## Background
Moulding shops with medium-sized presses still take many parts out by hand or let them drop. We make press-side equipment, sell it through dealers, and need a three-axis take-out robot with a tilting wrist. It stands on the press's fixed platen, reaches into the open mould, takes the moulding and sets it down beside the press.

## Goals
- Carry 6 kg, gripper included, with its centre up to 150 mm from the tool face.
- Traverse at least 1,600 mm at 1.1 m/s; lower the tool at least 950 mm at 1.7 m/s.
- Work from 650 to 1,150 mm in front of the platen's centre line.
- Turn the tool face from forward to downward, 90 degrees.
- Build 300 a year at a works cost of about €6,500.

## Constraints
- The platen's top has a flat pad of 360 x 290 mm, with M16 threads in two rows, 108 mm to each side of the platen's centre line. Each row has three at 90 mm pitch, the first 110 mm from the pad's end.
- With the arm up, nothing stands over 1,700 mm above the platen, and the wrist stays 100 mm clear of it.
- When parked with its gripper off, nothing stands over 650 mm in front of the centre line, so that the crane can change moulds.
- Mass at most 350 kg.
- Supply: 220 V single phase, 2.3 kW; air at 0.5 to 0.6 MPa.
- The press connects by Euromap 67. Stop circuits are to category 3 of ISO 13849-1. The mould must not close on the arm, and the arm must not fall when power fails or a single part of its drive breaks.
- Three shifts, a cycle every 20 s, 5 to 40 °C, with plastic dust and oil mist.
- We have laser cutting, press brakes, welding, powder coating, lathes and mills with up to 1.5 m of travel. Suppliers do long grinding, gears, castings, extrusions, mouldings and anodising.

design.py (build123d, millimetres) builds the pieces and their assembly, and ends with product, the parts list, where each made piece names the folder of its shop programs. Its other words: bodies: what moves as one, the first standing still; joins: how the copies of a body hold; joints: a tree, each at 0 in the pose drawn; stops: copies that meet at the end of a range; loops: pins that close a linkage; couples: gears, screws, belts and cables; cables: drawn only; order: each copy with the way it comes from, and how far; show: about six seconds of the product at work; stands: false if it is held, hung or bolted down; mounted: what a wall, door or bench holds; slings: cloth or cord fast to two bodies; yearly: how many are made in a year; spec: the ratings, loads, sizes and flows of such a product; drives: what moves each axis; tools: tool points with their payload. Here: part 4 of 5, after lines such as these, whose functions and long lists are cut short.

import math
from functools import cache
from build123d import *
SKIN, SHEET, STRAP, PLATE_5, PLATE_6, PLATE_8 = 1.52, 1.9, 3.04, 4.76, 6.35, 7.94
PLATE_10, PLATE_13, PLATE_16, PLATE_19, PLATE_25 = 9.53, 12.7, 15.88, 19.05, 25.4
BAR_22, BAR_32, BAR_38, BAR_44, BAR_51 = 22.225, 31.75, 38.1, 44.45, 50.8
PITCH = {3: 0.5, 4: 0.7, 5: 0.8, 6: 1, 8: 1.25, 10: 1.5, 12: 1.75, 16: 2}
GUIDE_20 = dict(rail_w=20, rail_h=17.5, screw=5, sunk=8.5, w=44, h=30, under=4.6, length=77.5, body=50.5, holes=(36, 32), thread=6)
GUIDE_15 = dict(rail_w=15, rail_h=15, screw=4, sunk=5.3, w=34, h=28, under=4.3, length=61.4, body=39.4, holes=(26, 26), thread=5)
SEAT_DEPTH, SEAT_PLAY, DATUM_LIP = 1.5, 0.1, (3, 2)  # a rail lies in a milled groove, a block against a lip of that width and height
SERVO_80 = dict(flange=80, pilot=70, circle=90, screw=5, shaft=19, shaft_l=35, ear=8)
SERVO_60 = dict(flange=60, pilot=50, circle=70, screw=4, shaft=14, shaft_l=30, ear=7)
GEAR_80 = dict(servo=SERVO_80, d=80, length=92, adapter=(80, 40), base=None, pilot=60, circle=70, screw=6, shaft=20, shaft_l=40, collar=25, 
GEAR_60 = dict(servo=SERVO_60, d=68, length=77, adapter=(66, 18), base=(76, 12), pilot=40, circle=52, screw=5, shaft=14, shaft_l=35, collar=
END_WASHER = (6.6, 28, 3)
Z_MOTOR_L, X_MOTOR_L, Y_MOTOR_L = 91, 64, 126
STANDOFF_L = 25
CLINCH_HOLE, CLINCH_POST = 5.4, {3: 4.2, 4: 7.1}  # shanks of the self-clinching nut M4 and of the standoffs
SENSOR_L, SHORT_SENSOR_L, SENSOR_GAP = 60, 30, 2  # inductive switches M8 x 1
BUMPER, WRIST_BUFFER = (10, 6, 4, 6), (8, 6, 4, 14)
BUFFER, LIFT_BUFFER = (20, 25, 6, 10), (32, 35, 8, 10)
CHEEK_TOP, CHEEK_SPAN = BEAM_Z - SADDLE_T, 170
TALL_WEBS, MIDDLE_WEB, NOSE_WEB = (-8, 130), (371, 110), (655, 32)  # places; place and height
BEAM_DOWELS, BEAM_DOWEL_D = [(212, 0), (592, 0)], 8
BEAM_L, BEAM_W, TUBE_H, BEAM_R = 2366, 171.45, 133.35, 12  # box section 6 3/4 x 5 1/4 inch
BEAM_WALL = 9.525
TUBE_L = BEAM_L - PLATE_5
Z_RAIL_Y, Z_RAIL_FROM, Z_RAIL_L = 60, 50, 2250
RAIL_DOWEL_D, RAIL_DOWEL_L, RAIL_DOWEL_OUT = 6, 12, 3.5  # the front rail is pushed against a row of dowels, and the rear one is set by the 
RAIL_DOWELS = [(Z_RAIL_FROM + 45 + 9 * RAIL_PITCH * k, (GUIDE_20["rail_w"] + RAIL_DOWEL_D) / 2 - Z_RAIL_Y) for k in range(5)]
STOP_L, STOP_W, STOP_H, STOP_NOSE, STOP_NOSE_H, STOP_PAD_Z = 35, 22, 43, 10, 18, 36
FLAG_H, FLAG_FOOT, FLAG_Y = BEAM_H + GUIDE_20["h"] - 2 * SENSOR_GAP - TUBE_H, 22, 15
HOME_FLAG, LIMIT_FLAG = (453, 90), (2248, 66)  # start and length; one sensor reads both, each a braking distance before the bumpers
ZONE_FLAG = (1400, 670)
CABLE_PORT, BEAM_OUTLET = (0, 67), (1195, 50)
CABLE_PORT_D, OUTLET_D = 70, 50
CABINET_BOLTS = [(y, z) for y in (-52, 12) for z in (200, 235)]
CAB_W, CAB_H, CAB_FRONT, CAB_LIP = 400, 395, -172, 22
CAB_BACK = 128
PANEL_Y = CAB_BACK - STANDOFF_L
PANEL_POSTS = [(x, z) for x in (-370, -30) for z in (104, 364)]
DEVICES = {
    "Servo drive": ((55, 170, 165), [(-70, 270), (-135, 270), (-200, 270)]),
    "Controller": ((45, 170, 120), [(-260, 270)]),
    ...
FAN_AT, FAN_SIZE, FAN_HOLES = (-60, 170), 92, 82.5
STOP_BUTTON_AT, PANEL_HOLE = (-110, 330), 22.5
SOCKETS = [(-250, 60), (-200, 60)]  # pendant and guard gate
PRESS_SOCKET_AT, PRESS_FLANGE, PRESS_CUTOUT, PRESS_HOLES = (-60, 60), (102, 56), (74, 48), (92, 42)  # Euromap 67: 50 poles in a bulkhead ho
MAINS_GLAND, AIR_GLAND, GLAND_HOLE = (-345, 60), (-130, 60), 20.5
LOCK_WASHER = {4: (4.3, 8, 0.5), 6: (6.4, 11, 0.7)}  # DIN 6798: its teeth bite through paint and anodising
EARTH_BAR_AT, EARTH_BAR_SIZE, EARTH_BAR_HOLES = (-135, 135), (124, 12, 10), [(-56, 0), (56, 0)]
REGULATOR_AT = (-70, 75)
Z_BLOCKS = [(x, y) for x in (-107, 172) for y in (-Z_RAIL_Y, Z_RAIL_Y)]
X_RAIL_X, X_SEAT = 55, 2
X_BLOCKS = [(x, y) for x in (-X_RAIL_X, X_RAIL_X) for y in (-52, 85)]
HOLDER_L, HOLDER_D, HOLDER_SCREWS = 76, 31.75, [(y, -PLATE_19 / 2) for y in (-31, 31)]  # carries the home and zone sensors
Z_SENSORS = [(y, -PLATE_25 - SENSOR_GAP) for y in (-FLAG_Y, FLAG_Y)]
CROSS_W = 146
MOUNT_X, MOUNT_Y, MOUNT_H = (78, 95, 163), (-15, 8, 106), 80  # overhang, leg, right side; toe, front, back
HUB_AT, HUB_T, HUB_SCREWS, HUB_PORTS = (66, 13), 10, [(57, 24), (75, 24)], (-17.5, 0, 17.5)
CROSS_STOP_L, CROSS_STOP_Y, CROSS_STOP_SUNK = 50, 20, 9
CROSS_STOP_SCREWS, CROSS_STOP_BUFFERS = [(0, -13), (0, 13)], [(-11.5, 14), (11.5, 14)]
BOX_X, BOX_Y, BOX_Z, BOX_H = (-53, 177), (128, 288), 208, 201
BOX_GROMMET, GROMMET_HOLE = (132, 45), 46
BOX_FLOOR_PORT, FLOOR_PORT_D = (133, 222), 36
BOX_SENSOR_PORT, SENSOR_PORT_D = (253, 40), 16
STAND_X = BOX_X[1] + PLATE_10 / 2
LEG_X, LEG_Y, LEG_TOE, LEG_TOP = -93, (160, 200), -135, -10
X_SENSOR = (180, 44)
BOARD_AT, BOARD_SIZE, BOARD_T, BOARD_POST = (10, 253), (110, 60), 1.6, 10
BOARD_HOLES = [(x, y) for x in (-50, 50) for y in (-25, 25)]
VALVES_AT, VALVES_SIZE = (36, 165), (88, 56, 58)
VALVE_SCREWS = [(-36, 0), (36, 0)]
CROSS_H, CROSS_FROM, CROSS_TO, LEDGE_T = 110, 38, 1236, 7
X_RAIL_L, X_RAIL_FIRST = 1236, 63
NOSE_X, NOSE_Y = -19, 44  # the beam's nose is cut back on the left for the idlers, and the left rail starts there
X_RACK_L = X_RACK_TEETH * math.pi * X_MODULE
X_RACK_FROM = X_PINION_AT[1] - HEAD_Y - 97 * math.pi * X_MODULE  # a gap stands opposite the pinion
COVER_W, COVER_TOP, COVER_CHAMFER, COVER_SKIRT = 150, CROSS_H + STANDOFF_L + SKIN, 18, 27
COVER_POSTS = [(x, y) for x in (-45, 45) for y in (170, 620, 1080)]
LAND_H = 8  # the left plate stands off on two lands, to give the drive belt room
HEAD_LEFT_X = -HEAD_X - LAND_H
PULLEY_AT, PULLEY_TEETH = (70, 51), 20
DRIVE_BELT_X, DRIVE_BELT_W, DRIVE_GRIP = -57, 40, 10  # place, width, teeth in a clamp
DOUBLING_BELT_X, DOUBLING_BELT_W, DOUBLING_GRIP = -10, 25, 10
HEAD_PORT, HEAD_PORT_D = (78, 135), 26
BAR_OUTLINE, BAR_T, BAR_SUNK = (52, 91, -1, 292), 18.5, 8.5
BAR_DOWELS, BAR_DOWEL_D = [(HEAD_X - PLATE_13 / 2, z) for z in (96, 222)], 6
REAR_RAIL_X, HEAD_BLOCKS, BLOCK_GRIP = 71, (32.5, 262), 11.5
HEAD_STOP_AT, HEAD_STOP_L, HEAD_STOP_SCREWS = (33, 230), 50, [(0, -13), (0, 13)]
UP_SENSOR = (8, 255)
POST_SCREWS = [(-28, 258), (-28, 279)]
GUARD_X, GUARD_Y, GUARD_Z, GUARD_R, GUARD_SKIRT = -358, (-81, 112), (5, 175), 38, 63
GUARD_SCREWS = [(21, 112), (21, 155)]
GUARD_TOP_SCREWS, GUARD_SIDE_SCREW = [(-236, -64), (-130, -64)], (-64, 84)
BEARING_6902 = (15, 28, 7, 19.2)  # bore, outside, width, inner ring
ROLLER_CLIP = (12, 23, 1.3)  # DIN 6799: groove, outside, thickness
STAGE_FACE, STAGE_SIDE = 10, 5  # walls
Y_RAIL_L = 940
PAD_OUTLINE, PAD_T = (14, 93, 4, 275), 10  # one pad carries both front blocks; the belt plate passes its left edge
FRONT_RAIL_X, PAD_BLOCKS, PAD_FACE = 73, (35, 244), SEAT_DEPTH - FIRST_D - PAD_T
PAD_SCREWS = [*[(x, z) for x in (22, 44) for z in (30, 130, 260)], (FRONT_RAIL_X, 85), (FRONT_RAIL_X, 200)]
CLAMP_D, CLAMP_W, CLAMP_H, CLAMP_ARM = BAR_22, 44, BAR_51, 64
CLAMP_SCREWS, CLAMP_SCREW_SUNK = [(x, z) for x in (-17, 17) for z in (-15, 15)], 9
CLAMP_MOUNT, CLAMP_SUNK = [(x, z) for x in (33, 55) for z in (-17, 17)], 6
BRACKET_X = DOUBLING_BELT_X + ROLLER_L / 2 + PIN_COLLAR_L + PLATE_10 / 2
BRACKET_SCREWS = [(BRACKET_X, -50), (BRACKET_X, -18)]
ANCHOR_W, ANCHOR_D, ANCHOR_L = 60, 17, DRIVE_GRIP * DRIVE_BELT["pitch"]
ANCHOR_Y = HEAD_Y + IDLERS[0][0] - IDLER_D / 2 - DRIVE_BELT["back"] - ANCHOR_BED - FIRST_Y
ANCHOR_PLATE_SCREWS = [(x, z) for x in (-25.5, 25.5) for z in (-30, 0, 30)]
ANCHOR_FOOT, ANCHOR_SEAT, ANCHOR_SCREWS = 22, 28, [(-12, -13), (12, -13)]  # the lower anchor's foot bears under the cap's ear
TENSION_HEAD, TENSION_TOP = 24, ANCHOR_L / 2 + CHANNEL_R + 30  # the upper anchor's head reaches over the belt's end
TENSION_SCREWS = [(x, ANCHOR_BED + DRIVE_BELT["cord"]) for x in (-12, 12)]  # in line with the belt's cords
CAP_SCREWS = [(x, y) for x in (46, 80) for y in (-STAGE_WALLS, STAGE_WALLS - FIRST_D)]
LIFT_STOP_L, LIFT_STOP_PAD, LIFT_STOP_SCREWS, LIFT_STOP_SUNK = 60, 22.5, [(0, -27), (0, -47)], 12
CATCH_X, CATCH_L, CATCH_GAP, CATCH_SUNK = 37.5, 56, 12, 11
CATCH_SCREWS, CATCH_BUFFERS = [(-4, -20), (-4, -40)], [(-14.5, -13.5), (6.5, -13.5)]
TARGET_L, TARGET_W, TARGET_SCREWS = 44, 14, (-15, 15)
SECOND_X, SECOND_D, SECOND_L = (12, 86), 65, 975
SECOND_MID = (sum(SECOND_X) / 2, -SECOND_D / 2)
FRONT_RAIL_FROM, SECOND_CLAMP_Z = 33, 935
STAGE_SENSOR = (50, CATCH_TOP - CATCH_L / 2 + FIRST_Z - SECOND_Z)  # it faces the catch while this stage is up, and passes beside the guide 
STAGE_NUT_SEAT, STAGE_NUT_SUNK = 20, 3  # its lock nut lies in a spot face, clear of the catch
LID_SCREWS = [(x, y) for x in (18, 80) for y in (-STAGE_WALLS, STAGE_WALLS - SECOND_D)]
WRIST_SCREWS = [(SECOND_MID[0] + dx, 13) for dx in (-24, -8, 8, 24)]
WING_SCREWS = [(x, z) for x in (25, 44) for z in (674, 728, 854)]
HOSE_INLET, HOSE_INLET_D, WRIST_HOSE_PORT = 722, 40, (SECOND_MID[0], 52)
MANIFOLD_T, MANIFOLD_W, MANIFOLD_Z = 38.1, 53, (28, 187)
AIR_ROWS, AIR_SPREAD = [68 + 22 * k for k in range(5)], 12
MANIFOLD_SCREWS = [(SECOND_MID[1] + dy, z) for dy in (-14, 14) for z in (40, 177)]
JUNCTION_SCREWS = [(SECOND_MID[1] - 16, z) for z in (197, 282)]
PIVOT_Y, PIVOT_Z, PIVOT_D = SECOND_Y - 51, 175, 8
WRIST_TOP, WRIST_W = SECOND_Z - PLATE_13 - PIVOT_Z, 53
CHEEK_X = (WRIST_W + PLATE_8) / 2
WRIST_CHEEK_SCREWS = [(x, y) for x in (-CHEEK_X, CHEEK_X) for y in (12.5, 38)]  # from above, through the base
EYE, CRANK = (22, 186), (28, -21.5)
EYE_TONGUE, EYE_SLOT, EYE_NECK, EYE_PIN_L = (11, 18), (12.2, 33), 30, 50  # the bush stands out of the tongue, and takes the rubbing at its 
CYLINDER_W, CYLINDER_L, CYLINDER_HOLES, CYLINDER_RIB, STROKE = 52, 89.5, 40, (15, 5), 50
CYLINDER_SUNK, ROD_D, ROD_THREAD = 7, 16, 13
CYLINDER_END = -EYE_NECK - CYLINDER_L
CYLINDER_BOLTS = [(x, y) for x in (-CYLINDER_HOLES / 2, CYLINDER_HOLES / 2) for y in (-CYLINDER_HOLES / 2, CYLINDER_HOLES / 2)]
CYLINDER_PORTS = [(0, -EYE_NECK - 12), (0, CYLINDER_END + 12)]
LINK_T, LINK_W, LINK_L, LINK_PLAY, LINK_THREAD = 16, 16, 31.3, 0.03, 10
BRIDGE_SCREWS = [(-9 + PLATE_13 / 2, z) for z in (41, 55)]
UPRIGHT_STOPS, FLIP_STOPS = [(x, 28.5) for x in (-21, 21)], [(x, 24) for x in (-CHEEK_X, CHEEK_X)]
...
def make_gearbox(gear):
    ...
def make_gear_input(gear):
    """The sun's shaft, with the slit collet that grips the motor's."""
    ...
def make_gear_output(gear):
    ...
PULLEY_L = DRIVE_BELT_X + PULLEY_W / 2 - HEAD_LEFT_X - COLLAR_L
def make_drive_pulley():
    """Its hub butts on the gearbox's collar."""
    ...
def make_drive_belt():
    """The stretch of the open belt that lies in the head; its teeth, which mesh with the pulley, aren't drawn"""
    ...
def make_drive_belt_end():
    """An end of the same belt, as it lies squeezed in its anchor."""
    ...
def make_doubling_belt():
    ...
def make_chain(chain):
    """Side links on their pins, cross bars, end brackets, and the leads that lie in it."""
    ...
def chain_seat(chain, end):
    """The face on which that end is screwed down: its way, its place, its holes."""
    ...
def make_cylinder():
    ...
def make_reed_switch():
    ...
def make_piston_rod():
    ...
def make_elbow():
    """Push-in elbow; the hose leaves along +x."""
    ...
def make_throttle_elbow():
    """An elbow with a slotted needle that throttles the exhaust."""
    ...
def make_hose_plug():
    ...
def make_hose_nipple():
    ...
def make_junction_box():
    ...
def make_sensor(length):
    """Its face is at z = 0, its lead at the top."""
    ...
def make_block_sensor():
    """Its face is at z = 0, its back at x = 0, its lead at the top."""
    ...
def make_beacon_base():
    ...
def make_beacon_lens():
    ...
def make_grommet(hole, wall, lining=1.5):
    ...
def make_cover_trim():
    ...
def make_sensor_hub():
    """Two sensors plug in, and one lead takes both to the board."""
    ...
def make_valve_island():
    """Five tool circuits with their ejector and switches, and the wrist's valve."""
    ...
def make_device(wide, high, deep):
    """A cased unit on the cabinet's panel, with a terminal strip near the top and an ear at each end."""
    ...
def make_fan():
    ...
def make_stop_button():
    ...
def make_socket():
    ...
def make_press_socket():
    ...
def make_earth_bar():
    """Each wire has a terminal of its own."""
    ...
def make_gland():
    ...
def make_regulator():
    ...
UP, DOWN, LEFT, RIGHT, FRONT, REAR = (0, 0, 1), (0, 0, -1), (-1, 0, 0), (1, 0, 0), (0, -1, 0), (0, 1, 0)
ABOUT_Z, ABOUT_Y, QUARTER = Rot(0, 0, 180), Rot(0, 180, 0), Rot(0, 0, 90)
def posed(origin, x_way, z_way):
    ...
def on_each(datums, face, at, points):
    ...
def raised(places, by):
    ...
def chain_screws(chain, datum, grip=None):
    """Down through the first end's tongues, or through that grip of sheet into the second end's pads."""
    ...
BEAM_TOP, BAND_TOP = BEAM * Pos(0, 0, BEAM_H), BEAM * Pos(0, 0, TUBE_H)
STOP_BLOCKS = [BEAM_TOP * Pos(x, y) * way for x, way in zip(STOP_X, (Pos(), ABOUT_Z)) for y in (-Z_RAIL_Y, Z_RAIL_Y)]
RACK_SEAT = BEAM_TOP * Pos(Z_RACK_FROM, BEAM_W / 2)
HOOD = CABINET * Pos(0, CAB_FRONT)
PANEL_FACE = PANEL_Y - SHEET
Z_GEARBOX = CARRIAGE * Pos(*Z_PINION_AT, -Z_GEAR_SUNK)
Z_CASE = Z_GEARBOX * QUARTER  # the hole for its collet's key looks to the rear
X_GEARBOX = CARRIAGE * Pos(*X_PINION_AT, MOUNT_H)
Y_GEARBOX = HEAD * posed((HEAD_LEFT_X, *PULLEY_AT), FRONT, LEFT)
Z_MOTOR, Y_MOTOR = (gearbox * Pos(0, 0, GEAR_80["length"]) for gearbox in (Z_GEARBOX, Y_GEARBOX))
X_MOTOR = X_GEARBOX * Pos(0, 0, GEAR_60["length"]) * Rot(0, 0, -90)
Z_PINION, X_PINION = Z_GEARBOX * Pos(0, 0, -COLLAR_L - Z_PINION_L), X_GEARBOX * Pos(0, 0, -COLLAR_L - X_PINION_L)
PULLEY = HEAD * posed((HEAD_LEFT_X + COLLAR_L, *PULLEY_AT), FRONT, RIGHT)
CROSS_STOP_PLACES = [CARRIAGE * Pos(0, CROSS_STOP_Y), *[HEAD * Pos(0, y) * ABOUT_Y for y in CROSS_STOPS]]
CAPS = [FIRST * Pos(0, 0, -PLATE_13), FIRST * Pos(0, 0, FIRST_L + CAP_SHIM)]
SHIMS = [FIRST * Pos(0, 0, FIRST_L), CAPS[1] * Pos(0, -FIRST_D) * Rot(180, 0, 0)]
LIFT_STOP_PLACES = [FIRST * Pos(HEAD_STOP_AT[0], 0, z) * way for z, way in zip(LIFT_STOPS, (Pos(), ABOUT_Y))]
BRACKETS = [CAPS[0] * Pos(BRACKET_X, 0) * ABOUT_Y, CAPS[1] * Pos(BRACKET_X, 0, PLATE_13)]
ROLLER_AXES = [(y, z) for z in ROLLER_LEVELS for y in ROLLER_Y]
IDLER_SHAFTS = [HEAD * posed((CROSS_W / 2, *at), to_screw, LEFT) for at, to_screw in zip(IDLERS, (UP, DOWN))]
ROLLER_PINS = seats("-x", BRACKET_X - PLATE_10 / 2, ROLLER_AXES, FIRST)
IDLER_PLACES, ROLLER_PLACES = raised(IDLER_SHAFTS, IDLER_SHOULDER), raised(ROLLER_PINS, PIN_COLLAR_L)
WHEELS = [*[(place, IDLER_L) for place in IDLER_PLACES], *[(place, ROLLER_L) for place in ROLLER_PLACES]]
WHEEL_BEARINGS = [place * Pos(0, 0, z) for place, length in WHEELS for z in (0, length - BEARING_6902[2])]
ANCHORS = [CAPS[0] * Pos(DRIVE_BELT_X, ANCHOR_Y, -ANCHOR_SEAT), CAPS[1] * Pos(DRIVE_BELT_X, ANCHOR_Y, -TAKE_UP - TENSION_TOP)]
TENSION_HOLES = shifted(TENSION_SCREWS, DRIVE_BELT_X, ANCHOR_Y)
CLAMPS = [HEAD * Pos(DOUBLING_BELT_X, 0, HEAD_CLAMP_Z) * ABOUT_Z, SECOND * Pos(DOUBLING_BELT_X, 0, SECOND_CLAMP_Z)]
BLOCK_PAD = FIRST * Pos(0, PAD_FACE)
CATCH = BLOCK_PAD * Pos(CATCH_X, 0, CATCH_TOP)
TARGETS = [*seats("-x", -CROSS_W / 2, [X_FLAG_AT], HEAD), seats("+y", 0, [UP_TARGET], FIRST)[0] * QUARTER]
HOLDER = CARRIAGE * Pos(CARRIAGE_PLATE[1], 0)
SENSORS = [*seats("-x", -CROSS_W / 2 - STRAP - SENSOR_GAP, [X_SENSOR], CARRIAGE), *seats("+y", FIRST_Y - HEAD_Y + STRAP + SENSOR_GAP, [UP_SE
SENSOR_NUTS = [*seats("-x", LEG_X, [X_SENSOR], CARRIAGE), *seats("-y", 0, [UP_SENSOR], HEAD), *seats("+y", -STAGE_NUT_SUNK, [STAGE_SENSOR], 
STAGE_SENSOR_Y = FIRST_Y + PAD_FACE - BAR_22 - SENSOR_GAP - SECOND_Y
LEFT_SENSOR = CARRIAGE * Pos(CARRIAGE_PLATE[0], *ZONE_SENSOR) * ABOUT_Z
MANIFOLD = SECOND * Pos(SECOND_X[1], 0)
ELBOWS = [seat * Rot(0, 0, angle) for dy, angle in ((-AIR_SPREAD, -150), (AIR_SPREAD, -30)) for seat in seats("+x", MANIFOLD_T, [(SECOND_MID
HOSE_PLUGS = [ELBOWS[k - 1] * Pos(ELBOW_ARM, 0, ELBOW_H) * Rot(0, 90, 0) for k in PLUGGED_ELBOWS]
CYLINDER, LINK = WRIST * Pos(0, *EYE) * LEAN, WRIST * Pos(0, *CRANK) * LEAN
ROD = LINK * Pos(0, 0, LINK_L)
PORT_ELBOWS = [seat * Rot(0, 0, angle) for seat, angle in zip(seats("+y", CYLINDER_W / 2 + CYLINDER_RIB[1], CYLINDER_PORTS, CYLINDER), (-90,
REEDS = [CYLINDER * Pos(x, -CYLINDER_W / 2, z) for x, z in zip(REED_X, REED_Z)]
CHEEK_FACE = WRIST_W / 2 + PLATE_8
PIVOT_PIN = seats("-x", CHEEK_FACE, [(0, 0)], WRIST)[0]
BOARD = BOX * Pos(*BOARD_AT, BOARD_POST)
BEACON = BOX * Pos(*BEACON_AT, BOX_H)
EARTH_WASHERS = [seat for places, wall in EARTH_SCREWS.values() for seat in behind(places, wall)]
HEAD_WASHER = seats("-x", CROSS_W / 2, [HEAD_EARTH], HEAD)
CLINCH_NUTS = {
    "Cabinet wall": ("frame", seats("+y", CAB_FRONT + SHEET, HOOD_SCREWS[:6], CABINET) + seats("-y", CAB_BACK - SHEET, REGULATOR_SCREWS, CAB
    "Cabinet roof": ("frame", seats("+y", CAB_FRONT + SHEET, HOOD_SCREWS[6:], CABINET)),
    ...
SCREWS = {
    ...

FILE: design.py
    "post": ("cross", "ISO4762 M5x12", seats("+y", PLATE_16 + STRAP, POST_SCREWS, HEAD)),
    "y chain, post": ("cross", "ISO7380 M4x10", chain_screws(Y_CHAIN, SECOND, STRAP)),
    "guard": ("cross", "ISO4762 M5x12", seats("-x", HEAD_LEFT_X - STRAP, GUARD_SCREWS, HEAD)),
    "guard cover": ("cross", "ISO7380 M4x8", seats("+z", GUARD_Z[1], GUARD_TOP_SCREWS, HEAD) + seats("-x", GUARD_X, [GUARD_SIDE_SCREW], HEAD)),
    "pulley": ("pulley", "ISO4762 M6x35", seats("+z", PULLEY_L + END_WASHER[2], [(0, 0)], PULLEY)),
    "rear rail": ("first", "ISO4762 M4x20", seats("+y", GUIDE_15["rail_h"] - GUIDE_15["sunk"] - SEAT_DEPTH, REAR_RAIL_SCREWS, FIRST)),
    "up target": ("first", "ISO10642 M4x10", seats("+z", STRAP, [(x, 0) for x in TARGET_SCREWS], TARGETS[1])),
    "lift stops": ("first", "ISO4762 M8x35", on_each(LIFT_STOP_PLACES, "+y", BAR_38 - LIFT_STOP_SUNK, LIFT_STOP_SCREWS)),
    "pad blocks": ("first", "ISO4762 M4x10", seats("+y", PAD_T - 4.5, PAD_BLOCK_SCREWS, BLOCK_PAD)),
    "pad": ("first", "ISO4762 M5x12", seats("-y", 5.5, PAD_SCREWS, BLOCK_PAD)),
    "catch": ("first", "ISO4762 M8x20", seats("-y", CATCH_SUNK - BAR_22, CATCH_SCREWS, CATCH)),
    "anchor plates": ("first", "ISO4762 M4x16", on_each(ANCHORS, "+y", ANCHOR_D + PLATE_5, ANCHOR_PLATE_SCREWS)),
    "lower bracket": ("first", "ISO4762 M5x25", seats("+z", PLATE_13, BRACKET_SCREWS, CAPS[0])),
    "upper bracket": ("first", "ISO4762 M5x25", seats("-z", 0, BRACKET_SCREWS, CAPS[1])),
    "lower cap": ("first", "ISO4762 M5x25", seats("-z", 0, CAP_SCREWS, CAPS[0])),
    "upper cap": ("first", "ISO4762 M5x25", seats("+z", PLATE_13, CAP_SCREWS, CAPS[1])),
    "anchor": ("first", "ISO4762 M6x25", seats("+z", PLATE_13, shifted(ANCHOR_SCREWS, DRIVE_BELT_X, ANCHOR_Y), CAPS[0])),
    "tensioner": ("first", "ISO4017 M6x40", seats("+z", PLATE_13, TENSION_HOLES, CAPS[1])),
    "roller pins": ("first", "ISO4762 M5x10", seats("+x", BRACKET_X + PLATE_10 / 2 + 1.2, ROLLER_AXES, FIRST)),
    "front rail": ("second", "ISO4762 M4x20", seats("+y", GUIDE_15["rail_h"] - GUIDE_15["sunk"] - SEAT_DEPTH, FRONT_RAIL_SCREWS, SECOND)),
    "second clamp": ("second", "ISO4762 M5x25", seats("+y", CLAMP_D - CLAMP_SUNK, CLAMP_MOUNT, CLAMPS[1])),
    "second belt": ("second", "ISO4762 M4x20", seats("-y", CLAMP_SCREW_SUNK, CLAMP_SCREWS, CLAMPS[1])),
    "lid": ("second", "ISO7380 M4x10", seats("+z", SECOND_L + SHEET, LID_SCREWS, SECOND)),
    "wing": ("second", "ISO4762 M5x16", seats("-y", -SECOND_D - PLATE_6, WING_SCREWS, SECOND)),
    "y chain, wing": ("second", "ISO7380 M4x16", raised(seats(*chain_seat(Y_CHAIN, 0), SECOND), PLATE_6)),
    "air plugs": ("second", "ISO4026 M5x5", seats("+y", SECOND_MID[1] + MANIFOLD_W / 2, [(MANIFOLD_T / 2, z) for z in AIR_ROWS], MANIFOLD)),
    "manifold": ("second", "ISO4762 M4x40", seats("+x", MANIFOLD_T - 4.5, MANIFOLD_SCREWS + JUNCTION_SCREWS, MANIFOLD)),
    "wrist base": ("second", "ISO10642 M5x16", seats("-y", -SECOND_D, WRIST_SCREWS, SECOND)),
    "cylinder": ("cylinder", "ISO4762 M5x90", seats("-z", CYLINDER_END + CYLINDER_SUNK, CYLINDER_BOLTS, CYLINDER)),
    "rod stud": ("rod", "ISO4026 M8x20", seats("-z", -LINK_THREAD, [(0, 0)], ROD)),
    "cheeks": ("second", "ISO4762 M4x20", seats("+z", WRIST_TOP + PLATE_13 - 4.5, WRIST_CHEEK_SCREWS, WRIST)),
    "bridge": ("second", "ISO7380 M4x16", seats("+x", CHEEK_FACE, BRIDGE_SCREWS, WRIST) + seats("-x", -CHEEK_FACE, BRIDGE_SCREWS, WRIST)),
    "tool plate": ("flap", "ISO4762 M4x10", seats("-y", FLAP_FACE - PLATE_10 + 4.5, TOOL_SCREWS, WRIST)),
    "tool rest": ("flap", "ISO10642 M4x12", seats("-z", FLAP_FOOT - PLATE_6, REST_SCREWS, WRIST)),
}
SCREW_KINDS = {"ISO4762": "Cap screw", "ISO7380": "Button screw", "ISO10642": "Countersunk screw", "ISO4026": "Set screw", "ISO4017": "Hexagon screw"}


def screws(standard):
    return [seat * make_screw(standard) for _, size, places in SCREWS.values() if size == standard for seat in places]

def screw_name(standard):
    kind, size = standard.split()
    return f"{SCREW_KINDS[kind]} {size}"


def at_each(places, piece):
    return [place * piece for place in places]


if __name__ == "__main__":
    assembly = Compound(children=[
        PEDESTAL * make_foot(),  # Foot-1
        *at_each([PEDESTAL * Pos(0, side * (CHEEK_SPAN - PLATE_10) / 2) for side in (-1, 1)], make_pedestal_cheek()),  # Pedestal cheek
        *at_each([PEDESTAL * Pos(x, 0, CHEEK_TOP) for x in TALL_WEBS], make_tall_web()),  # Tall web
        PEDESTAL * Pos(MIDDLE_WEB[0], 0, CHEEK_TOP) * make_middle_web(),  # Middle web-1
        PEDESTAL * Pos(NOSE_WEB[0], 0, CHEEK_TOP) * make_nose_web(),  # Nose web-1
        PEDESTAL * Pos(0, 0, CHEEK_TOP) * make_saddle(),  # Saddle-1
        *at_each(seats("+z", CHEEK_TOP + 1, BEAM_DOWELS, PEDESTAL), make_dowel(BEAM_DOWEL_D, 20)),  # Beam dowel
        BEAM * make_traverse_beam(),  # Traverse beam-1
        BEAM * Pos(TUBE_L, 0) * make_end_cap(),  # End cap-1
        BEAM * make_cabinet_bracket(),  # Cabinet bracket-1
        RACK_SEAT * make_rack_seat(),  # Rack seat-1
        *at_each(seats("+z", RAIL_DOWEL_OUT - RAIL_DOWEL_L, RAIL_DOWELS, BEAM_TOP), make_dowel(RAIL_DOWEL_D, RAIL_DOWEL_L)),  # Rail dowel
        *at_each([BEAM_TOP * Pos(Z_RAIL_FROM, y) for y in (-Z_RAIL_Y, Z_RAIL_Y)], make_rail(20, Z_RAIL_L)),  # Z rail
        RACK_SEAT * make_z_rack(),  # Z rack-1
        *at_each(STOP_BLOCKS, make_stop_block()),  # Stop block
        *at_each(on_each(STOP_BLOCKS, "+x", STOP_L / 2 + STOP_NOSE, [(0, STOP_PAD_Z)]), make_bumper(*BUMPER)),  # Bumper
        BAND_TOP * Pos(HOME_FLAG[0], -FLAG_Y) * make_home_flag(),  # Home flag-1
        BAND_TOP * Pos(LIMIT_FLAG[0], -FLAG_Y) * make_limit_flag(),  # Limit flag-1
        BAND_TOP * Pos(ZONE_FLAG[0], FLAG_Y) * make_zone_flag(),  # Zone flag-1
        *at_each(seats("+y", BEAM_W / 2, [BEAM_OUTLET], BEAM), make_grommet(OUTLET_D, BEAM_WALL)),  # Beam grommet
        TRAY * make_chain_tray(),  # Chain tray-1
        make_chain(Z_CHAIN),  # Z chain-1
        *at_each(raised(seats(*chain_seat(Z_CHAIN, 0)), SHEET), make_nut(5)),  # Nut M5
        BEAM * make_cabinet_support(),  # Cabinet support-1
        CABINET * make_cabinet_floor(),  # Cabinet floor-1
        CABINET * make_cabinet_wall(),  # Cabinet wall-1
        CABINET * Pos(0, 0, CAB_H) * make_cabinet_roof(),  # Cabinet roof-1
        HOOD * make_cabinet_hood(),  # Cabinet hood-1
        *at_each(seats("-x", -SHEET, CABINET_BOLTS, CABINET), make_nut(8)),  # Nut M8
        *at_each(seats("-x", -SHEET, [CABLE_PORT], CABINET), make_grommet(CABLE_PORT_D, SHEET + PLATE_10)),  # Cabinet grommet
        *at_each([seat for _, places in CLINCH_NUTS.values() for seat in places], make_clinch_nut()),  # Clinch nut
        *at_each(seats("-y", CAB_BACK, PANEL_POSTS, CABINET), make_ring(4, CLINCH_POST[4], STANDOFF_L)),  # Panel standoff
        CABINET * Pos(0, PANEL_Y) * make_mounting_panel(),  # Mounting panel-1
        *at_each([CABINET * Pos(x, PANEL_FACE, z) for x, z in DEVICES["Servo drive"][1]], make_device(*DEVICES["Servo drive"][0])),  # Servo drive
        *at_each([CABINET * Pos(x, PANEL_FACE, z) for x, z in DEVICES["Controller"][1]], make_device(*DEVICES["Controller"][0])),  # Controller
        *at_each([CABINET * Pos(x, PANEL_FACE, z) for x, z in DEVICES["Safety relay"][1]], make_device(*DEVICES["Safety relay"][0])),  # Safety relay
        *at_each([CABINET * Pos(x, PANEL_FACE, z) for x, z in DEVICES["Interlock relay"][1]], make_device(*DEVICES["Interlock relay"][0])),  # Interlock relay
        *at_each([CABINET * Pos(x, PANEL_FACE, z) for x, z in DEVICES["Power supply"][1]], make_device(*DEVICES["Power supply"][0])),  # Power supply
        *at_each([CABINET * Pos(x, PANEL_FACE, z) for x, z in DEVICES["Breaker"][1]], make_device(*DEVICES["Breaker"][0])),  # Breaker
        *at_each([CABINET * Pos(x, PANEL_FACE, z) for x, z in DEVICES["Contactor"][1]], make_device(*DEVICES["Contactor"][0])),  # Contactor
        *at_each(seats("+x", SHEET - CAB_W, [FAN_AT], CABINET), make_fan()),  # Fan
        *at_each(seats("-x", -CAB_W, [STOP_BUTTON_AT], CABINET), make_stop_button()),  # Stop button
        *at_each(seats("+y", CAB_BACK, SOCKETS, CABINET), make_socket()),  # Socket
        *at_each(seats("+x", SHEET - CAB_W, [STOP_BUTTON_AT], CABINET) + seats("-y", CAB_BACK - SHEET, SOCKETS, CABINET), make_nut(22, 28, 5)),  # Panel nut M22
        *at_each(seats("+y", CAB_BACK, [MAINS_GLAND, AIR_GLAND], CABINET), make_gland()),  # Gland
        *at_each(seats("-y", CAB_BACK - SHEET, [MAINS_GLAND, AIR_GLAND], CABINET), make_nut(20, 26, 5)),  # Gland nut
        *at_each(seats("-x", -CAB_W, [PRESS_SOCKET_AT], CABINET), make_press_socket()),  # Press socket
        CABINET * Pos(EARTH_BAR_AT[0], PANEL_FACE, EARTH_BAR_AT[1]) * make_earth_bar(),  # Earth bar-1
        *at_each(EARTH_WASHERS, make_ring(*LOCK_WASHER[4])),  # Lock washer M4
        *at_each(raised(EARTH_WASHERS, LOCK_WASHER[4][2]), make_nut(4)),  # Earth nut
        CABINET * Pos(REGULATOR_AT[0], CAB_BACK, REGULATOR_AT[1]) * make_regulator(),  # Air regulator-1

        *at_each(seats("+z", -PLATE_25 - GUIDE_20["h"], Z_BLOCKS, CARRIAGE), make_block(20)),  # Block 20
        *at_each([CARRIAGE * posed((x, y, GUIDE_20["h"] - X_SEAT), FRONT, DOWN) for x, y in X_BLOCKS], make_block(20)),  # Block 20
        CARRIAGE * make_carriage_plate(),  # Carriage plate-1
        *at_each([Z_CASE, Y_GEARBOX], make_gearbox(GEAR_80)),  # Gearbox 80
        *at_each([Z_CASE, Y_GEARBOX], make_gear_input(GEAR_80)),  # Gearbox 80 input
        *at_each([Z_GEARBOX, Y_GEARBOX], make_gear_output(GEAR_80)),  # Gearbox 80 output
        Z_MOTOR * make_servo(SERVO_80, Z_MOTOR_L),  # Z motor-1
        Z_MOTOR * make_servo_shaft(SERVO_80, Z_MOTOR_L),  # Z motor shaft-1
        Z_MOTOR * Pos(0, 0, Z_MOTOR_L) * make_encoder(SERVO_80),  # Z encoder-1
        Z_PINION * make_z_pinion(),  # Z pinion-1
        *at_each([Z_PINION * Pos(0, 0, -END_WASHER[2]), PULLEY * Pos(0, 0, PULLEY_L)], make_ring(*END_WASHER)),  # Z end washer
        CARRIAGE * make_drive_mount(),  # Drive mount-1
        X_GEARBOX * make_gearbox(GEAR_60),  # Gearbox 60-1
        X_GEARBOX * make_gear_input(GEAR_60),  # Gearbox 60 input-1
        X_GEARBOX * make_gear_output(GEAR_60),  # Gearbox 60 output-1
        X_MOTOR * make_servo(SERVO_60, X_MOTOR_L),  # X motor-1
        X_MOTOR * make_servo_shaft(SERVO_60, X_MOTOR_L),  # X motor shaft-1
        X_MOTOR * Pos(0, 0, X_MOTOR_L) * make_encoder(SERVO_60),  # X encoder-1
        X_PINION * make_x_pinion(),  # X pinion-1
        X_PINION * Pos(0, 0, -2) * make_ring(5.5, 20, 2),  # X end washer-1
        CARRIAGE * Pos(MOUNT_X[2], *HUB_AT) * make_sensor_hub(),  # Sensor hub-1
        HOLDER * make_sensor_holder(),  # Sensor holder-1
        *at_each([*[HOLDER * Pos(HOLDER_D, *at) for at in Z_SENSORS], LEFT_SENSOR], make_block_sensor()),  # Traverse sensor
        *at_each(CROSS_STOP_PLACES, make_cross_stop()),  # Cross stop
        *at_each(SENSORS, make_sensor(SENSOR_L)),  # Sensor
        *at_each(SENSOR_NUTS, make_nut(8, 13, 4)),  # Sensor nut
        CARRIAGE * Pos(STAND_X, 0) * make_box_stand(),  # Box stand-1
        CARRIAGE * make_box_leg(),  # Box leg-1
        BOX * make_chain_shelf(),  # Chain shelf-1
        BOX * make_carriage_box(),  # Carriage box-1
        BOX * make_box_hood(),  # Box hood-1
        *at_each(seats("+z", -BOARD_POST, BOARD_HOLES, BOARD), make_ring(3, CLINCH_POST[3], BOARD_POST)),  # Board standoff
        BOARD * make_io_board(),  # IO board-1
        BOX * Pos(*VALVES_AT, SHEET) * make_valve_island(),  # Valve island-1
        *at_each(seats("-y", BOX_Y[0], [BOX_GROMMET], BOX), make_grommet(GROMMET_HOLE, SHEET, 3)),  # Motor grommet
        *at_each(seats("-x", BOX_X[0], [BOX_SENSOR_PORT], BOX), make_grommet(SENSOR_PORT_D, SHEET)),  # Sensor grommet
        *at_each(seats("+z", SHEET, [BOX_FLOOR_PORT], BOX), make_grommet(FLOOR_PORT_D, SHEET + PLATE_5)),  # Floor grommet
        BEACON * make_beacon_base(),  # Beacon base-1
        BEACON * Pos(0, 0, 53) * make_beacon_lens(),  # Beacon lens-1
        *at_each(seats("-z", -SHEET, [(0, 0)], BEACON), make_nut(16, 24, 8)),  # Beacon nut

        HEAD * make_cross_beam(),  # Cross beam-1
        HEAD * posed((X_RAIL_X, 0, 0), REAR, DOWN) * make_rail(20, X_RAIL_L, X_RAIL_FIRST),  # X rail-1
        HEAD * posed((-X_RAIL_X, NOSE_Y, 0), REAR, DOWN) * make_rail(20, X_RAIL_L - NOSE_Y, X_RAIL_FIRST - NOSE_Y),  # Short X rail-1
        HEAD * posed((CROSS_W / 2, X_RACK_FROM + X_RACK_L, LEDGE_T), FRONT, UP) * make_x_rack(),  # X rack-1
        *at_each(on_each(CROSS_STOP_PLACES[::2], "+y", CROSS_STOP_L / 2, CROSS_STOP_BUFFERS), make_bumper(*BUFFER)),  # Buffer
        *at_each(TARGETS, make_sensor_target()),  # Sensor target
        *at_each(seats("+z", CROSS_H, COVER_POSTS + X_CHAIN_POSTS, HEAD), make_standoff(4, STANDOFF_L, 6)),  # Standoff
        HEAD * make_cross_cover(),  # Cross cover-1
        HEAD * make_cover_tail(),  # Cover tail-1
        HEAD * Pos(0, 0, COVER_TOP) * make_cover_trim(),  # Cover trim-1
        HEAD * make_chain(X_CHAIN),  # X chain-1
        HEAD * Pos(CROSS_W / 2, 0) * make_right_head_plate(),  # Right head plate-1
        HEAD * Pos(-CROSS_W / 2 - LAND_H, 0) * make_left_head_plate(),  # Left head plate-1
        *at_each(seats("-x", HEAD_LEFT_X, [HEAD_PORT], HEAD), make_grommet(HEAD_PORT_D, PLATE_13)),  # Head grommet
        *at_each(HEAD_WASHER, make_ring(*LOCK_WASHER[6])),  # Lock washer M6
        *at_each(raised(HEAD_WASHER, LOCK_WASHER[6][2]), make_nut(6)),  # Nut M6
        HEAD * make_head_web(),  # Head web-1
        HEAD * Pos(HEAD_STOP_AT[0], 0, HEAD_STOP_AT[1]) * make_head_stop(),  # Head stop-1
        CLAMPS[0] * make_head_clamp(),  # Head clamp-1
        *at_each(seats("-y", 10, BAR_DOWELS, HEAD), make_dowel(BAR_DOWEL_D, 20)),  # Bar dowel
        HEAD * make_block_bar(),  # Block bar-1
        *at_each([HEAD * posed((REAR_RAIL_X, -BAR_T - GUIDE_15["h"], z), UP, REAR) for z in HEAD_BLOCKS], make_block(15)),  # Block 15
        *at_each(IDLER_SHAFTS, make_idler_shaft()),  # Idler shaft
        *at_each(IDLER_PLACES, make_idler()),  # Idler
        *at_each(ROLLER_PLACES, make_roller()),  # Roller
        *at_each(WHEEL_BEARINGS, make_inner_ring(BEARING_6902)),  # Roller bearing inner
        *at_each(WHEEL_BEARINGS, make_outer_ring(BEARING_6902)),  # Roller bearing outer
        *at_each([place * Pos(0, 0, length + 0.1) for place, length in WHEELS], make_clip(*ROLLER_CLIP)),  # Roller clip
        Y_MOTOR * make_servo(SERVO_80, Y_MOTOR_L),  # Y motor-1
        Y_MOTOR * make_servo_shaft(SERVO_80, Y_MOTOR_L),  # Y motor shaft-1
        Y_MOTOR * Pos(0, 0, Y_MOTOR_L) * make_encoder(SERVO_80),  # Y encoder-1
        PULLEY * make_drive_pulley(),  # Drive pulley-1
        HEAD * Pos(DRIVE_BELT_X, 0) * make_drive_belt(),  # Drive belt-1
        HEAD * make_chain_post(),  # Chain post-1
        HEAD * make_motor_guard(),  # Motor guard-1
        HEAD * make_guard_cover(),  # Guard cover-1

        FIRST * make_first_stage(),  # First stage-1
        *at_each([FIRST * posed((REAR_RAIL_X, -SEAT_DEPTH, 0), UP, REAR), SECOND * posed((FRONT_RAIL_X, -SEAT_DEPTH, FRONT_RAIL_FROM), UP, REAR)], make_rail(15, Y_RAIL_L)),  # Y rail
        BLOCK_PAD * make_block_pad(),  # Block pad-1
        *at_each([BLOCK_PAD * posed((FRONT_RAIL_X, -GUIDE_15["h"], z), UP, REAR) for z in PAD_BLOCKS], make_block(15)),  # Block 15
        CATCH * make_catch(),  # Catch-1
        *at_each(seats("+z", 0, CATCH_BUFFERS, CATCH), make_bumper(*BUFFER)),  # Buffer
        *at_each(LIFT_STOP_PLACES, make_lift_stop()),  # Lift stop
        *at_each(on_each(LIFT_STOP_PLACES, "+z", 0, [(0, LIFT_STOP_PAD)]), make_bumper(*LIFT_BUFFER)),  # Lift bumper
        CAPS[0] * make_lower_cap(),  # Lower cap-1
        CAPS[1] * make_upper_cap(),  # Upper cap-1
        *at_each(SHIMS, make_cap_shim()),  # Cap shim
        *at_each(BRACKETS, make_roller_bracket()),  # Roller bracket
        *at_each(ROLLER_PINS, make_roller_pin()),  # Roller pin
        *at_each(seats("+x", BRACKET_X + PLATE_10 / 2, ROLLER_AXES, FIRST), make_ring(5.3, 15, 1.2)),  # Pin washer
        ANCHORS[0] * make_belt_anchor(),  # Belt anchor-1
        ANCHORS[1] * make_belt_tensioner(),  # Belt tensioner-1
        *at_each(seats("-z", 0, TENSION_HOLES, CAPS[1]), make_nut(6)),  # Nut M6
        *at_each(ANCHORS, make_drive_belt_end()),  # Drive belt end
        *at_each([place * Pos(0, ANCHOR_D) for place in ANCHORS], make_anchor_plate()),  # Anchor plate
        CLAMPS[1] * make_belt_clamp(),  # Belt clamp-1
        *at_each([place * Pos(0, CLAMP_D + PLATE_8) * ABOUT_Z for place in CLAMPS], make_belt_plate()),  # Belt plate
        FIRST * Pos(DOUBLING_BELT_X, 0) * make_doubling_belt(),  # Doubling belt-1

        SECOND * make_second_stage(),  # Second stage-1
        SECOND * Pos(0, 0, SECOND_L) * make_stage_lid(),  # Stage lid-1
        SECOND * Pos(0, -SECOND_D) * make_chain_wing(),  # Chain wing-1
        SECOND * make_chain(Y_CHAIN),  # Y chain-1
        *at_each(chain_screws(Y_CHAIN, SECOND), make_nut(4)),  # Nut M4
        *at_each(seats("-y", STAGE_SENSOR_Y, [STAGE_SENSOR], SECOND), make_sensor(SHORT_SENSOR_L)),  # Stage sensor
        *at_each(seats("-x", SECOND_X[0], [(SECOND_MID[1], HOSE_INLET)], SECOND), make_grommet(HOSE_INLET_D, STAGE_SIDE)),  # Hose grommet
        MANIFOLD * make_air_manifold(),  # Air manifold-1
        *at_each(seats("-x", 0, [(SECOND_MID[1], z) for z in AIR_ROWS], MANIFOLD), make_hose_nipple()),  # Hose nipple
        *at_each(ELBOWS, make_elbow()),  # Elbow
        *at_each(HOSE_PLUGS, make_hose_plug()),  # Hose plug
        *at_each(PORT_ELBOWS, make_throttle_elbow()),  # Throttle elbow
        MANIFOLD * Pos(0, 0, MANIFOLD_Z[1]) * make_junction_box(),  # Junction box-1
        SECOND * make_wrist_base(),  # Wrist base-1
        *at_each(seats("+x", -EYE_PIN_L / 2, [EYE], WRIST), make_dowel(PIVOT_D, EYE_PIN_L)),  # Eye pin
        CYLINDER * make_cylinder_eye(),  # Cylinder eye-1
        CYLINDER * make_cylinder(),  # Cylinder-1
        *at_each(REEDS, make_reed_switch()),  # Reed switch
        ROD * make_piston_rod(),  # Piston rod-1
        LINK * make_wrist_link(),  # Wrist link-1
        *at_each(seats("+x", -CRANK_W / 2, [CRANK], WRIST), make_dowel(PIVOT_D, CRANK_W)),  # Crank pin
        *at_each([WRIST * Pos(x, 0) for x in (-CHEEK_X, CHEEK_X)], make_wrist_cheek()),  # Wrist cheek
        WRIST * make_wrist_bridge(),  # Wrist bridge-1

        *at_each(seats("-y", FLAP_BACK + WRIST_BUFFER[1], UPRIGHT_STOPS, WRIST) + seats("-z", FLAP_FACE + WRIST_BUFFER[1], FLIP_STOPS, WRIST), make_bumper(*WRIST_BUFFER)),  # Wrist buffer
        *at_each([seat * QUARTER for seat in seats("-z", FLAP_BACK, FLIP_STOPS, WRIST)], make_nut(4)),  # Stop nut
        WRIST * make_flap(),  # Flap-1
        *at_each(seats("+x", -FLAP_W / 2, [(0, 0)], WRIST) + seats("-x", FLAP_W / 2, [(0, 0)], WRIST) + seats("+x", -BUSH_L / 2, [EYE], WRIST), make_ring(PIVOT_D + BUSH_PLAY, BUSH_D, BUSH_L)),  # Pivot bush
        PIVOT_PIN * make_pivot_pin(),  # Pivot pin-1
        PIVOT_PIN * Pos(0, 0, PIVOT_GRIP) * make_clip(*PIVOT_CLIP),  # Pivot clip-1
        WRIST * Pos(0, FLAP_FACE) * make_tool_plate(),  # Tool plate-1
        WRIST * Pos(0, 0, FLAP_FOOT) * make_tool_rest(),  # Tool rest-1

        *screws("ISO4762 M3x25"),  # Cap screw M3x25
        *screws("ISO4762 M4x10"),  # Cap screw M4x10
        *screws("ISO4762 M4x12"),  # Cap screw M4x12
        *screws("ISO4762 M4x16"),  # Cap screw M4x16
        *screws("ISO4762 M4x20"),  # Cap screw M4x20
        *screws("ISO4762 M4x40"),  # Cap screw M4x40
        *screws("ISO4762 M4x45"),  # Cap screw M4x45
        *screws("ISO4762 M5x10"),  # Cap screw M5x10
        *screws("ISO4762 M5x12"),  # Cap screw M5x12
        *screws("ISO4762 M5x16"),  # Cap screw M5x16
        *screws("ISO4762 M5x20"),  # Cap screw M5x20
        *screws("ISO4762 M5x25"),  # Cap screw M5x25
        *screws("ISO4762 M5x30"),  # Cap screw M5x30
        *screws("ISO4762 M5x40"),  # Cap screw M5x40
        *screws("ISO4762 M5x90"),  # Cap screw M5x90
        *screws("ISO4762 M6x16"),  # Cap screw M6x16
        *screws("ISO4762 M6x20"),  # Cap screw M6x20
        *screws("ISO4762 M6x25"),  # Cap screw M6x25
        *screws("ISO4762 M6x35"),  # Cap screw M6x35
        *screws("ISO4762 M6x70"),  # Cap screw M6x70
        *screws("ISO4762 M8x16"),  # Cap screw M8x16
        *screws("ISO4762 M8x20"),  # Cap screw M8x20
        *screws("ISO4762 M8x25"),  # Cap screw M8x25
        *screws("ISO4762 M8x30"),  # Cap screw M8x30
        *screws("ISO4762 M8x35"),  # Cap screw M8x35
        *screws("ISO4762 M10x12"),  # Cap screw M10x12
        *screws("ISO4762 M10x25"),  # Cap screw M10x25
        *screws("ISO4762 M16x20"),  # Cap screw M16x20
        *screws("ISO7380 M3x6"),  # Button screw M3x6
        *screws("ISO7380 M4x6"),  # Button screw M4x6
        *screws("ISO7380 M4x8"),  # Button screw M4x8
        *screws("ISO7380 M4x10"),  # Button screw M4x10
        *screws("ISO7380 M4x12"),  # Button screw M4x12
        *screws("ISO7380 M4x16"),  # Button screw M4x16
        *screws("ISO7380 M5x8"),  # Button screw M5x8
        *screws("ISO7380 M5x10"),  # Button screw M5x10
        *screws("ISO7380 M5x12"),  # Button screw M5x12
        *screws("ISO7380 M10x12"),  # Button screw M10x12
        *screws("ISO10642 M4x10"),  # Countersunk screw M4x10
        *screws("ISO10642 M4x12"),  # Countersunk screw M4x12
        *screws("ISO10642 M5x16"),  # Countersunk screw M5x16
        *screws("ISO4026 M5x5"),  # Set screw M5x5
        *screws("ISO4026 M8x20"),  # Set screw M8x20
        *screws("ISO4017 M6x40"),  # Hexagon screw M6x40
    ])


# ================================================================ pieces
WHITE, BLACK, ANODISED, BARE, GROUND = "#e4e6ec paint", "#2c2d31 paint", "#2c2d31 anodised", "aluminium", "#dcdfe5 steel"
PLATE_STEEL, SHEET_STEEL, ALLOY, EXTRUSION = "mild steel S235", "steel DC01", "aluminium 6061-T6", "aluminium 6063-T6"


def made(material, finish, *names):
    return {name: {"folder": name.lower().replace(" ", "_"), "material": material, "finish": finish} for name in names}


def bought(name, material, finish, grams=None, threads=(), **more):
    return {"bought": name, "material": material, "finish": finish, **({"grams": grams} if grams else {}), **({"threads": threads} if threads else {}), **more}


def threads(face, at, points, d, depth, pitch=None, male=False):
    return [{"male": male, "d": d, "pitch": pitch or PITCH[d], "from": seat.position, "to": (seat * Pos(0, 0, -depth)).position} for seat in seats(face, at, points)]


def stud(d, length, pitch=None, at=0):
    return threads("+z", at, [(0, 0)], d, length, pitch, male=True)


def nut_thread(d, height):
    return threads("+z", height, [(0, 0)], d, height, 1.5)


def servo_parts(axis, name, finish, grams):
    return {f"{axis} motor": bought(name, "aluminium", finish, grams[0]), f"{axis} motor shaft": bought(name, "steel", "steel"), f"{axis} encoder": bought(name, "PA6", "black plastic", grams[1])}


def gearbox_parts(size, gear, finish, grams):
    name, servo = f"planetary gearbox {size}, {gear['ratio']}:1, output bearings for {gear['radial']} kN", gear["servo"]
    flanges = threads("+z", gear["length"], bolt_circle(servo["circle"]), servo["screw"], 12) + threads("-z", 0, bolt_circle(gear["circle"]), gear["screw"], 14)
    return {f"Gearbox {size}": bought(name, "steel", finish, grams[0], flanges),
            f"Gearbox {size} input": bought(name, "steel", "steel", grams[1], threads("-x", -10, [collet_screw(gear)], 4, 9)),
            f"Gearbox {size} output": bought(name, "steel", "steel", grams[2], threads("-z", -gear["shaft_l"], [(0, 0)], gear["end_screw"], 18))}


def guide_block(size, guide, grams):
    return bought(f"linear guide block HGH{size}CA", "steel", "blackened steel", grams, threads("+z", guide["h"], grid(*guide["holes"]), guide["screw"], guide["thread"]))


def chain_piece(name, chain, grams):
    return bought(name, "PA6-GF30", "#303135 plastic", grams, threads(*chain_seat(chain, 1), chain["screw"], CHAIN_PAD), flexible=True)


def bumper(d, length, thread, stud_l):
    return bought(f"urethane buffer {d} x {length}, stud M{thread} x {stud_l}", "TPU", "black rubber", threads=stud(thread, stud_l))


def sensor(length, words):
    return bought(f"inductive sensor M8 x {length}, 24 V PNP, {words}", "brass", "steel", length // 3, stud(8, length - 5, 1, length - 5))


def standoff(length, material, finish):
    return bought(f"hexagon standoff M4 x {length}, male-female", material, finish, threads=stud(4, 6) + threads("+z", length, [(0, 0)], 4, min(length - 1.5, 12)))


AIR_CYLINDER = f"compact air cylinder, bore 40, stroke {STROKE}, with rubber bumpers and two 24 V reed switches"
OPEN_BELT = f"open timing belt AT10 x {DRIVE_BELT_W} x 1240, polyurethane with high-flex steel cords"
PIECES = {
    **made(PLATE_STEEL, WHITE, "Foot", "Pedestal cheek", "Tall web", "Middle web", "Nose web", "Saddle", "Traverse beam", "End cap", "Cabinet bracket", "Rack seat", "Cabinet support"),
    **made(SHEET_STEEL, WHITE, "Chain tray", "Cabinet floor", "Cabinet wall", "Cabinet roof", "Cabinet hood", "Cross cover", "Cover tail"),
    **made("galvanised steel DX51D", "zinc steel", "Mounting panel"),
    **made(SHEET_STEEL, BLACK, "Home flag", "Limit flag", "Zone flag", "Carriage box", "Box hood", "Motor guard", "Guard cover", "Stage lid", "Chain post"),
    **made(SHEET_STEEL, "blackened steel", "Cap shim"),
    **made(PLATE_STEEL, BLACK, "Box leg", "Chain shelf"),
    **made(PLATE_STEEL, "zinc steel", "Sensor target", "Anchor plate"),
    **made(ALLOY, BARE, "Stop block", "Tool plate", "Roller", "Idler"),
    **made(ALLOY, ANODISED, "Carriage plate", "Drive mount", "Cross stop", "Box stand", "Right head plate", "Left head plate", "Head web", "Head stop", "Head clamp", "Block bar", "Lower cap", "Upper cap",
           "Roller bracket", "Belt anchor", "Belt tensioner", "Belt clamp", "Belt plate", "Block pad", "Catch", "Lift stop", "Chain wing", "Air manifold", "Wrist base", "Cylinder eye", "Wrist cheek",
           "Wrist bridge", "Flap", "Tool rest", "Sensor holder"),
    **made(EXTRUSION, WHITE, "Cross beam"),
    **made(EXTRUSION, ANODISED, "First stage", "Second stage"),
    **made("steel C45", "blackened steel", "Z pinion", "X pinion", "Idler shaft", "Roller pin", "Pivot pin"),
    **made("phosphor bronze", "bronze", "Wrist link"),
    **made("FR4", "green plastic", "IO board"),
    **{screw_name(size): {"bought": size, "finish": "blackened steel"} for _, size, _ in SCREWS.values()},
    **servo_parts("Z", "AC servo motor 750 W 220 V, 2.39 Nm, 3000 rpm, 17-bit encoder", BLACK, (2100, 100)),
    **servo_parts("X", "AC servo motor 400 W 220 V, 1.27 Nm, 3000 rpm, 17-bit encoder", BARE, (1000, 70)),
    **servo_parts("Y", "AC servo motor 750 W 220 V, 2.39 Nm, 3000 rpm, 17-bit encoder, 24 V spring-applied brake of 4 Nm", BLACK, (2850, 100)),
    **gearbox_parts(80, GEAR_80, BARE, (1700, 250, 300)),
    **gearbox_parts(60, GEAR_60, BARE, (950, 150, 120)),
    "Z rail": bought(f"linear guide rail HGR20 x {Z_RAIL_L}", "steel", GROUND),
    "X rail": bought(f"linear guide rail HGR20 x {X_RAIL_L}", "steel", GROUND),
    "Short X rail": bought(f"linear guide rail HGR20 x {X_RAIL_L - NOSE_Y}", "steel", GROUND),
    "Y rail": bought(f"linear guide rail HGR15 x {Y_RAIL_L}", "steel", GROUND),
    "Block 20": guide_block(20, GUIDE_20, 300),
    "Block 15": guide_block(15, GUIDE_15, 180),
    "Z rack": bought("gear rack module 2, 24 x 24 x 1998, hardened", "steel", "blackened steel"),
    "X rack": bought("gear rack module 1.5, 17 x 17 x 1027, hardened", "steel", "blackened steel"),
    "Z end washer": bought("shaft end washer 6.6 x 28 x 3", "steel", "blackened steel"),
    "X end washer": bought("shaft end washer 5.5 x 20 x 2", "steel", "blackened steel"),
    "Drive pulley": bought(f"timing pulley AT10, {PULLEY_TEETH} teeth, for {DRIVE_BELT_W} belt, bore {GEAR_80['shaft']} with keyway", "aluminium", BARE),
    **dict.fromkeys(("Drive belt", "Drive belt end"), bought(OPEN_BELT, "TPU", "black rubber")),
    "Doubling belt": bought("endless timing belt AT5 x 25 x 2355, polyurethane with high-flex steel cords", "TPU", "black rubber", 190),
    "Z chain": chain_piece("cable chain 35 x 100, pitch 55, harnessed with plug-in leads and hose", Z_CHAIN, 2750),
    "X chain": chain_piece("cable chain 25 x 50, pitch 45, harnessed with plug-in leads and hoses", X_CHAIN, 1100),
    "Y chain": chain_piece("cable chain 25 x 50, pitch 45, harnessed with plug-in lead and hoses", Y_CHAIN, 980),
    **dict.fromkeys(("Roller bearing inner", "Roller bearing outer"), {"bought": "BEARING 6902"}),
    "Roller clip": {"bought": "DIN6799 12"},
    "Pivot clip": {"bought": "DIN6799 6"},
    "Beam dowel": {"bought": "ISO2338 8x20"},
    "Rail dowel": {"bought": f"ISO2338 {RAIL_DOWEL_D}x{RAIL_DOWEL_L}"},
    "Bar dowel": {"bought": "ISO2338 6x20"},
    "Eye pin": {"bought": f"ISO2338 {PIVOT_D}x{EYE_PIN_L}"},
    "Crank pin": {"bought": f"ISO2338 {PIVOT_D}x{CRANK_W}"},
    "Nut M8": {"bought": "ISO4032 M8"},
    "Nut M6": {"bought": "ISO4032 M6"},
    "Nut M5": {"bought": "ISO4032 M5"},
    **dict.fromkeys(("Nut M4", "Earth nut", "Stop nut"), {"bought": "ISO4032 M4"}),
    **{f"Lock washer M{d}": bought(f"serrated lock washer DIN 6798 A for M{d}", "steel", "zinc steel") for d in LOCK_WASHER},
    "Sensor nut": {"bought": "ISO4035 M8x1"},
    "Beacon nut": {"bought": "ISO4035 M16x1.5"},
    "Panel nut M22": bought("panel nut M22 x 1.5", "brass", "steel", threads=nut_thread(22, 5)),
    "Gland nut": bought("gland lock nut M20 x 1.5", "PA6", "black plastic", threads=nut_thread(20, 5)),
    "Pin washer": bought("wide washer ISO 7093 M5", "steel", "blackened steel"),
    "Pivot bush": bought("sintered bronze bush 8 x 10 x 12", "bronze", "bronze"),
    "Bumper": bumper(*BUMPER),
    "Buffer": bumper(*BUFFER),
    "Lift bumper": bumper(*LIFT_BUFFER),
    "Wrist buffer": bumper(*WRIST_BUFFER),
    "Standoff": standoff(STANDOFF_L, "brass", "brass"),
    "Clinch nut": {"bought": "CLINCH M4"},
    "Panel standoff": {"bought": f"STANDOFF M4x{STANDOFF_L}"},
    "Board standoff": {"bought": f"STANDOFF M3x{BOARD_POST}"},
    "Cylinder": bought(AIR_CYLINDER, "aluminium", BLACK, 420, threads("+y", CYLINDER_W / 2 + CYLINDER_RIB[1], CYLINDER_PORTS, 10, 8, 1)),
    "Piston rod": bought(AIR_CYLINDER, "steel", "chrome", 140, threads("-z", 0, [(0, 0)], 8, ROD_THREAD)),
    "Reed switch": bought(AIR_CYLINDER, "PA6", "black plastic"),
    "Hose plug": bought("blanking plug for a 6 push-in fitting", "PP", "#2a86d6 plastic"),
    "Elbow": bought("push-in elbow M10 x 1 for 6 hose", "PBT-GF30", "#ece6d2 plastic", 9, stud(10, 6, 1)),
    "Throttle elbow": bought("push-in elbow M10 x 1 for 6 hose, with meter-out throttle", "PBT-GF30", "#2c2d31 plastic", 16, stud(10, 6, 1)),
    "Hose nipple": bought("push-in fitting M5 for 6 hose", "brass", "brass", threads=stud(5, 5)),
    "Sensor hub": bought("sensor junction block 24 V, two M8 ports and a trunk", "PA6", "#2c2d31 plastic", 30),
    "Traverse sensor": bought("inductive sensor 17 x 17 x 28, 24 V PNP, range 5", "PBT-GF30", "#c9b4a0 plastic", 25),
    "Junction box": bought("sensor junction box 24 V with lamps", "PA6", "#2c2d31 plastic", 200),
    "Valve island": bought("valve island 24 V 6 W, six stations with ejector and vacuum switch", "aluminium", BARE, 650, threads("-z", 0, VALVE_SCREWS, 4, 10)),
    "Sensor": sensor(SENSOR_L, "range 4"),
    "Stage sensor": sensor(SHORT_SENSOR_L, "range 3 on all metals"),
    **{f"{name} grommet": bought(f"grommet for a {hole} hole", "rubber", "black rubber")
       for name, hole in dict(Motor=GROMMET_HOLE, Sensor=SENSOR_PORT_D, Floor=FLOOR_PORT_D, Beam=OUTLET_D, Hose=HOSE_INLET_D, Cabinet=CABLE_PORT_D, Head=HEAD_PORT_D).items()},
    "Cover trim": bought("grommet strip for 1.5 sheet", "rubber", "black rubber"),
    "Beacon base": bought("LED beacon 24 V 3 W", "ABS", "white plastic", 90, stud(16, 12, 1.5)),
    "Beacon lens": bought("LED beacon 24 V 3 W", "PC", "#e8341c plastic", 45),
    "Servo drive": bought("AC servo drive 220 V 750 W, 15 A peak, with safe torque off, dynamic brake, braking resistor and brake output", "ABS", "#3a3d44 plastic", 1500),
    "Controller": bought("robot controller 24 V 10 W with Euromap 67 interface", "ABS", "#3a3d44 plastic", 800),
    "Safety relay": bought("safety relay 24 V 3 W, two channels, category 3, with contactor feedback and monitored reset", "PA6", "yellow plastic", 220),
    "Interlock relay": bought("relay module 24 V 2 W, three relays with forcibly guided contacts", "PA6", "grey plastic", 110),
    "Earth bar": bought("earth bar with ten terminals", "brass", "brass"),
    "Power supply": bought("power supply 220 V to 24 V 5 A", "aluminium", BARE, 600),
    "Breaker": bought("circuit breaker, two poles, 250 V 16 A", "PA6", "white plastic", 220),
    "Contactor": bought("contactor 250 V 25 A, coil 24 V, with mirror contact", "PA6", "grey plastic", 300),
    "Fan": bought("fan 92 x 25, 24 V 3 W", "PBT-GF30", "black plastic", 90, threads("-z", 0, grid(FAN_HOLES, FAN_HOLES), 4, 10)),
    "Stop button": bought("emergency stop button 22 mm, two contacts", "PA6", "red plastic", 50, stud(22, 40, 1.5)),
    "Socket": bought("keyed circular socket M22", "brass", "steel", 45, stud(22, 20, 1.5)),
    "Press socket": bought("Euromap 67 socket, 50 poles, in a bulkhead housing", "aluminium", "grey paint", 220),
    "Gland": bought("cable gland M20", "PA6", "black plastic", threads=stud(20, 10, 1.5)),
    "Air regulator": bought("air filter-regulator with gauge and hose coupling, 10 bar", "aluminium", "grey paint", 300),
}
# Threads that carry a lock nut
PIECES["Box leg"]["threads"] = threads("-x", LEG_X, [X_SENSOR], 8, PLATE_5, 1)
PIECES["Head web"]["threads"] = threads("-y", 0, [UP_SENSOR], 8, PLATE_16, 1)
PIECES["Second stage"]["threads"] = threads("+y", -STAGE_NUT_SUNK, [STAGE_SENSOR], 8, STAGE_FACE - STAGE_NUT_SUNK, 1)
PIECES["Wrist cheek"]["threads"] = threads("-z", FLAP_BACK, [(0, FLIP_STOPS[0][1])], 4, 13)
PIECES["Belt tensioner"]["threads"] = threads("+z", TENSION_TOP, TENSION_SCREWS, 6, 23)

# ================================================================ order of assembly, which also sorts the copies into bodies
BODIES = {"frame": []}


def each(name, *numbers):
    return [f"{name}-{k}" for k in numbers or (1,)]


def put(body, copies, way=UP, travel=100, **moving):
    """One step; the moving parts of a bought unit go in with it, each to its own body."""
    for owner, members in {body: copies, **{name.replace("_", " "): parts for name, parts in moving.items()}}.items():
        BODIES.setdefault(owner, []).extend(members)
    return {"put": [*copies, *[copy for parts in moving.values() for copy in parts]], "from": way, "travel": travel}


def by_way_of(step, *moves):
    """The same step, with more straight moves on the way in."""
    return {"put": step["put"], "path": [tuple(v * step["travel"] for v in step["from"]), *moves]}


def laid(how, body, copy, **moving):
    return {"put": put(body, [copy], **moving)["put"], "in_place": how}


def built(name, steps, way=UP, travel=100):
    """Built on the bench, then put in."""
    return [{"group": name, "steps": steps}, {"put": [f"@{name}"], "from": way, "travel": travel}]


def seated(body, name, first, places, travel):
    """Copies from that number on, one step for each way that their seats face."""
    ways = {}
    for k, seat in enumerate(places, first):
        ways.setdefault(tuple(round(v, 5) for v in seat.z_axis.direction), []).append(f"{name}-{k}")
    return [put(body, copies, way, travel) for way, copies in ways.items()]
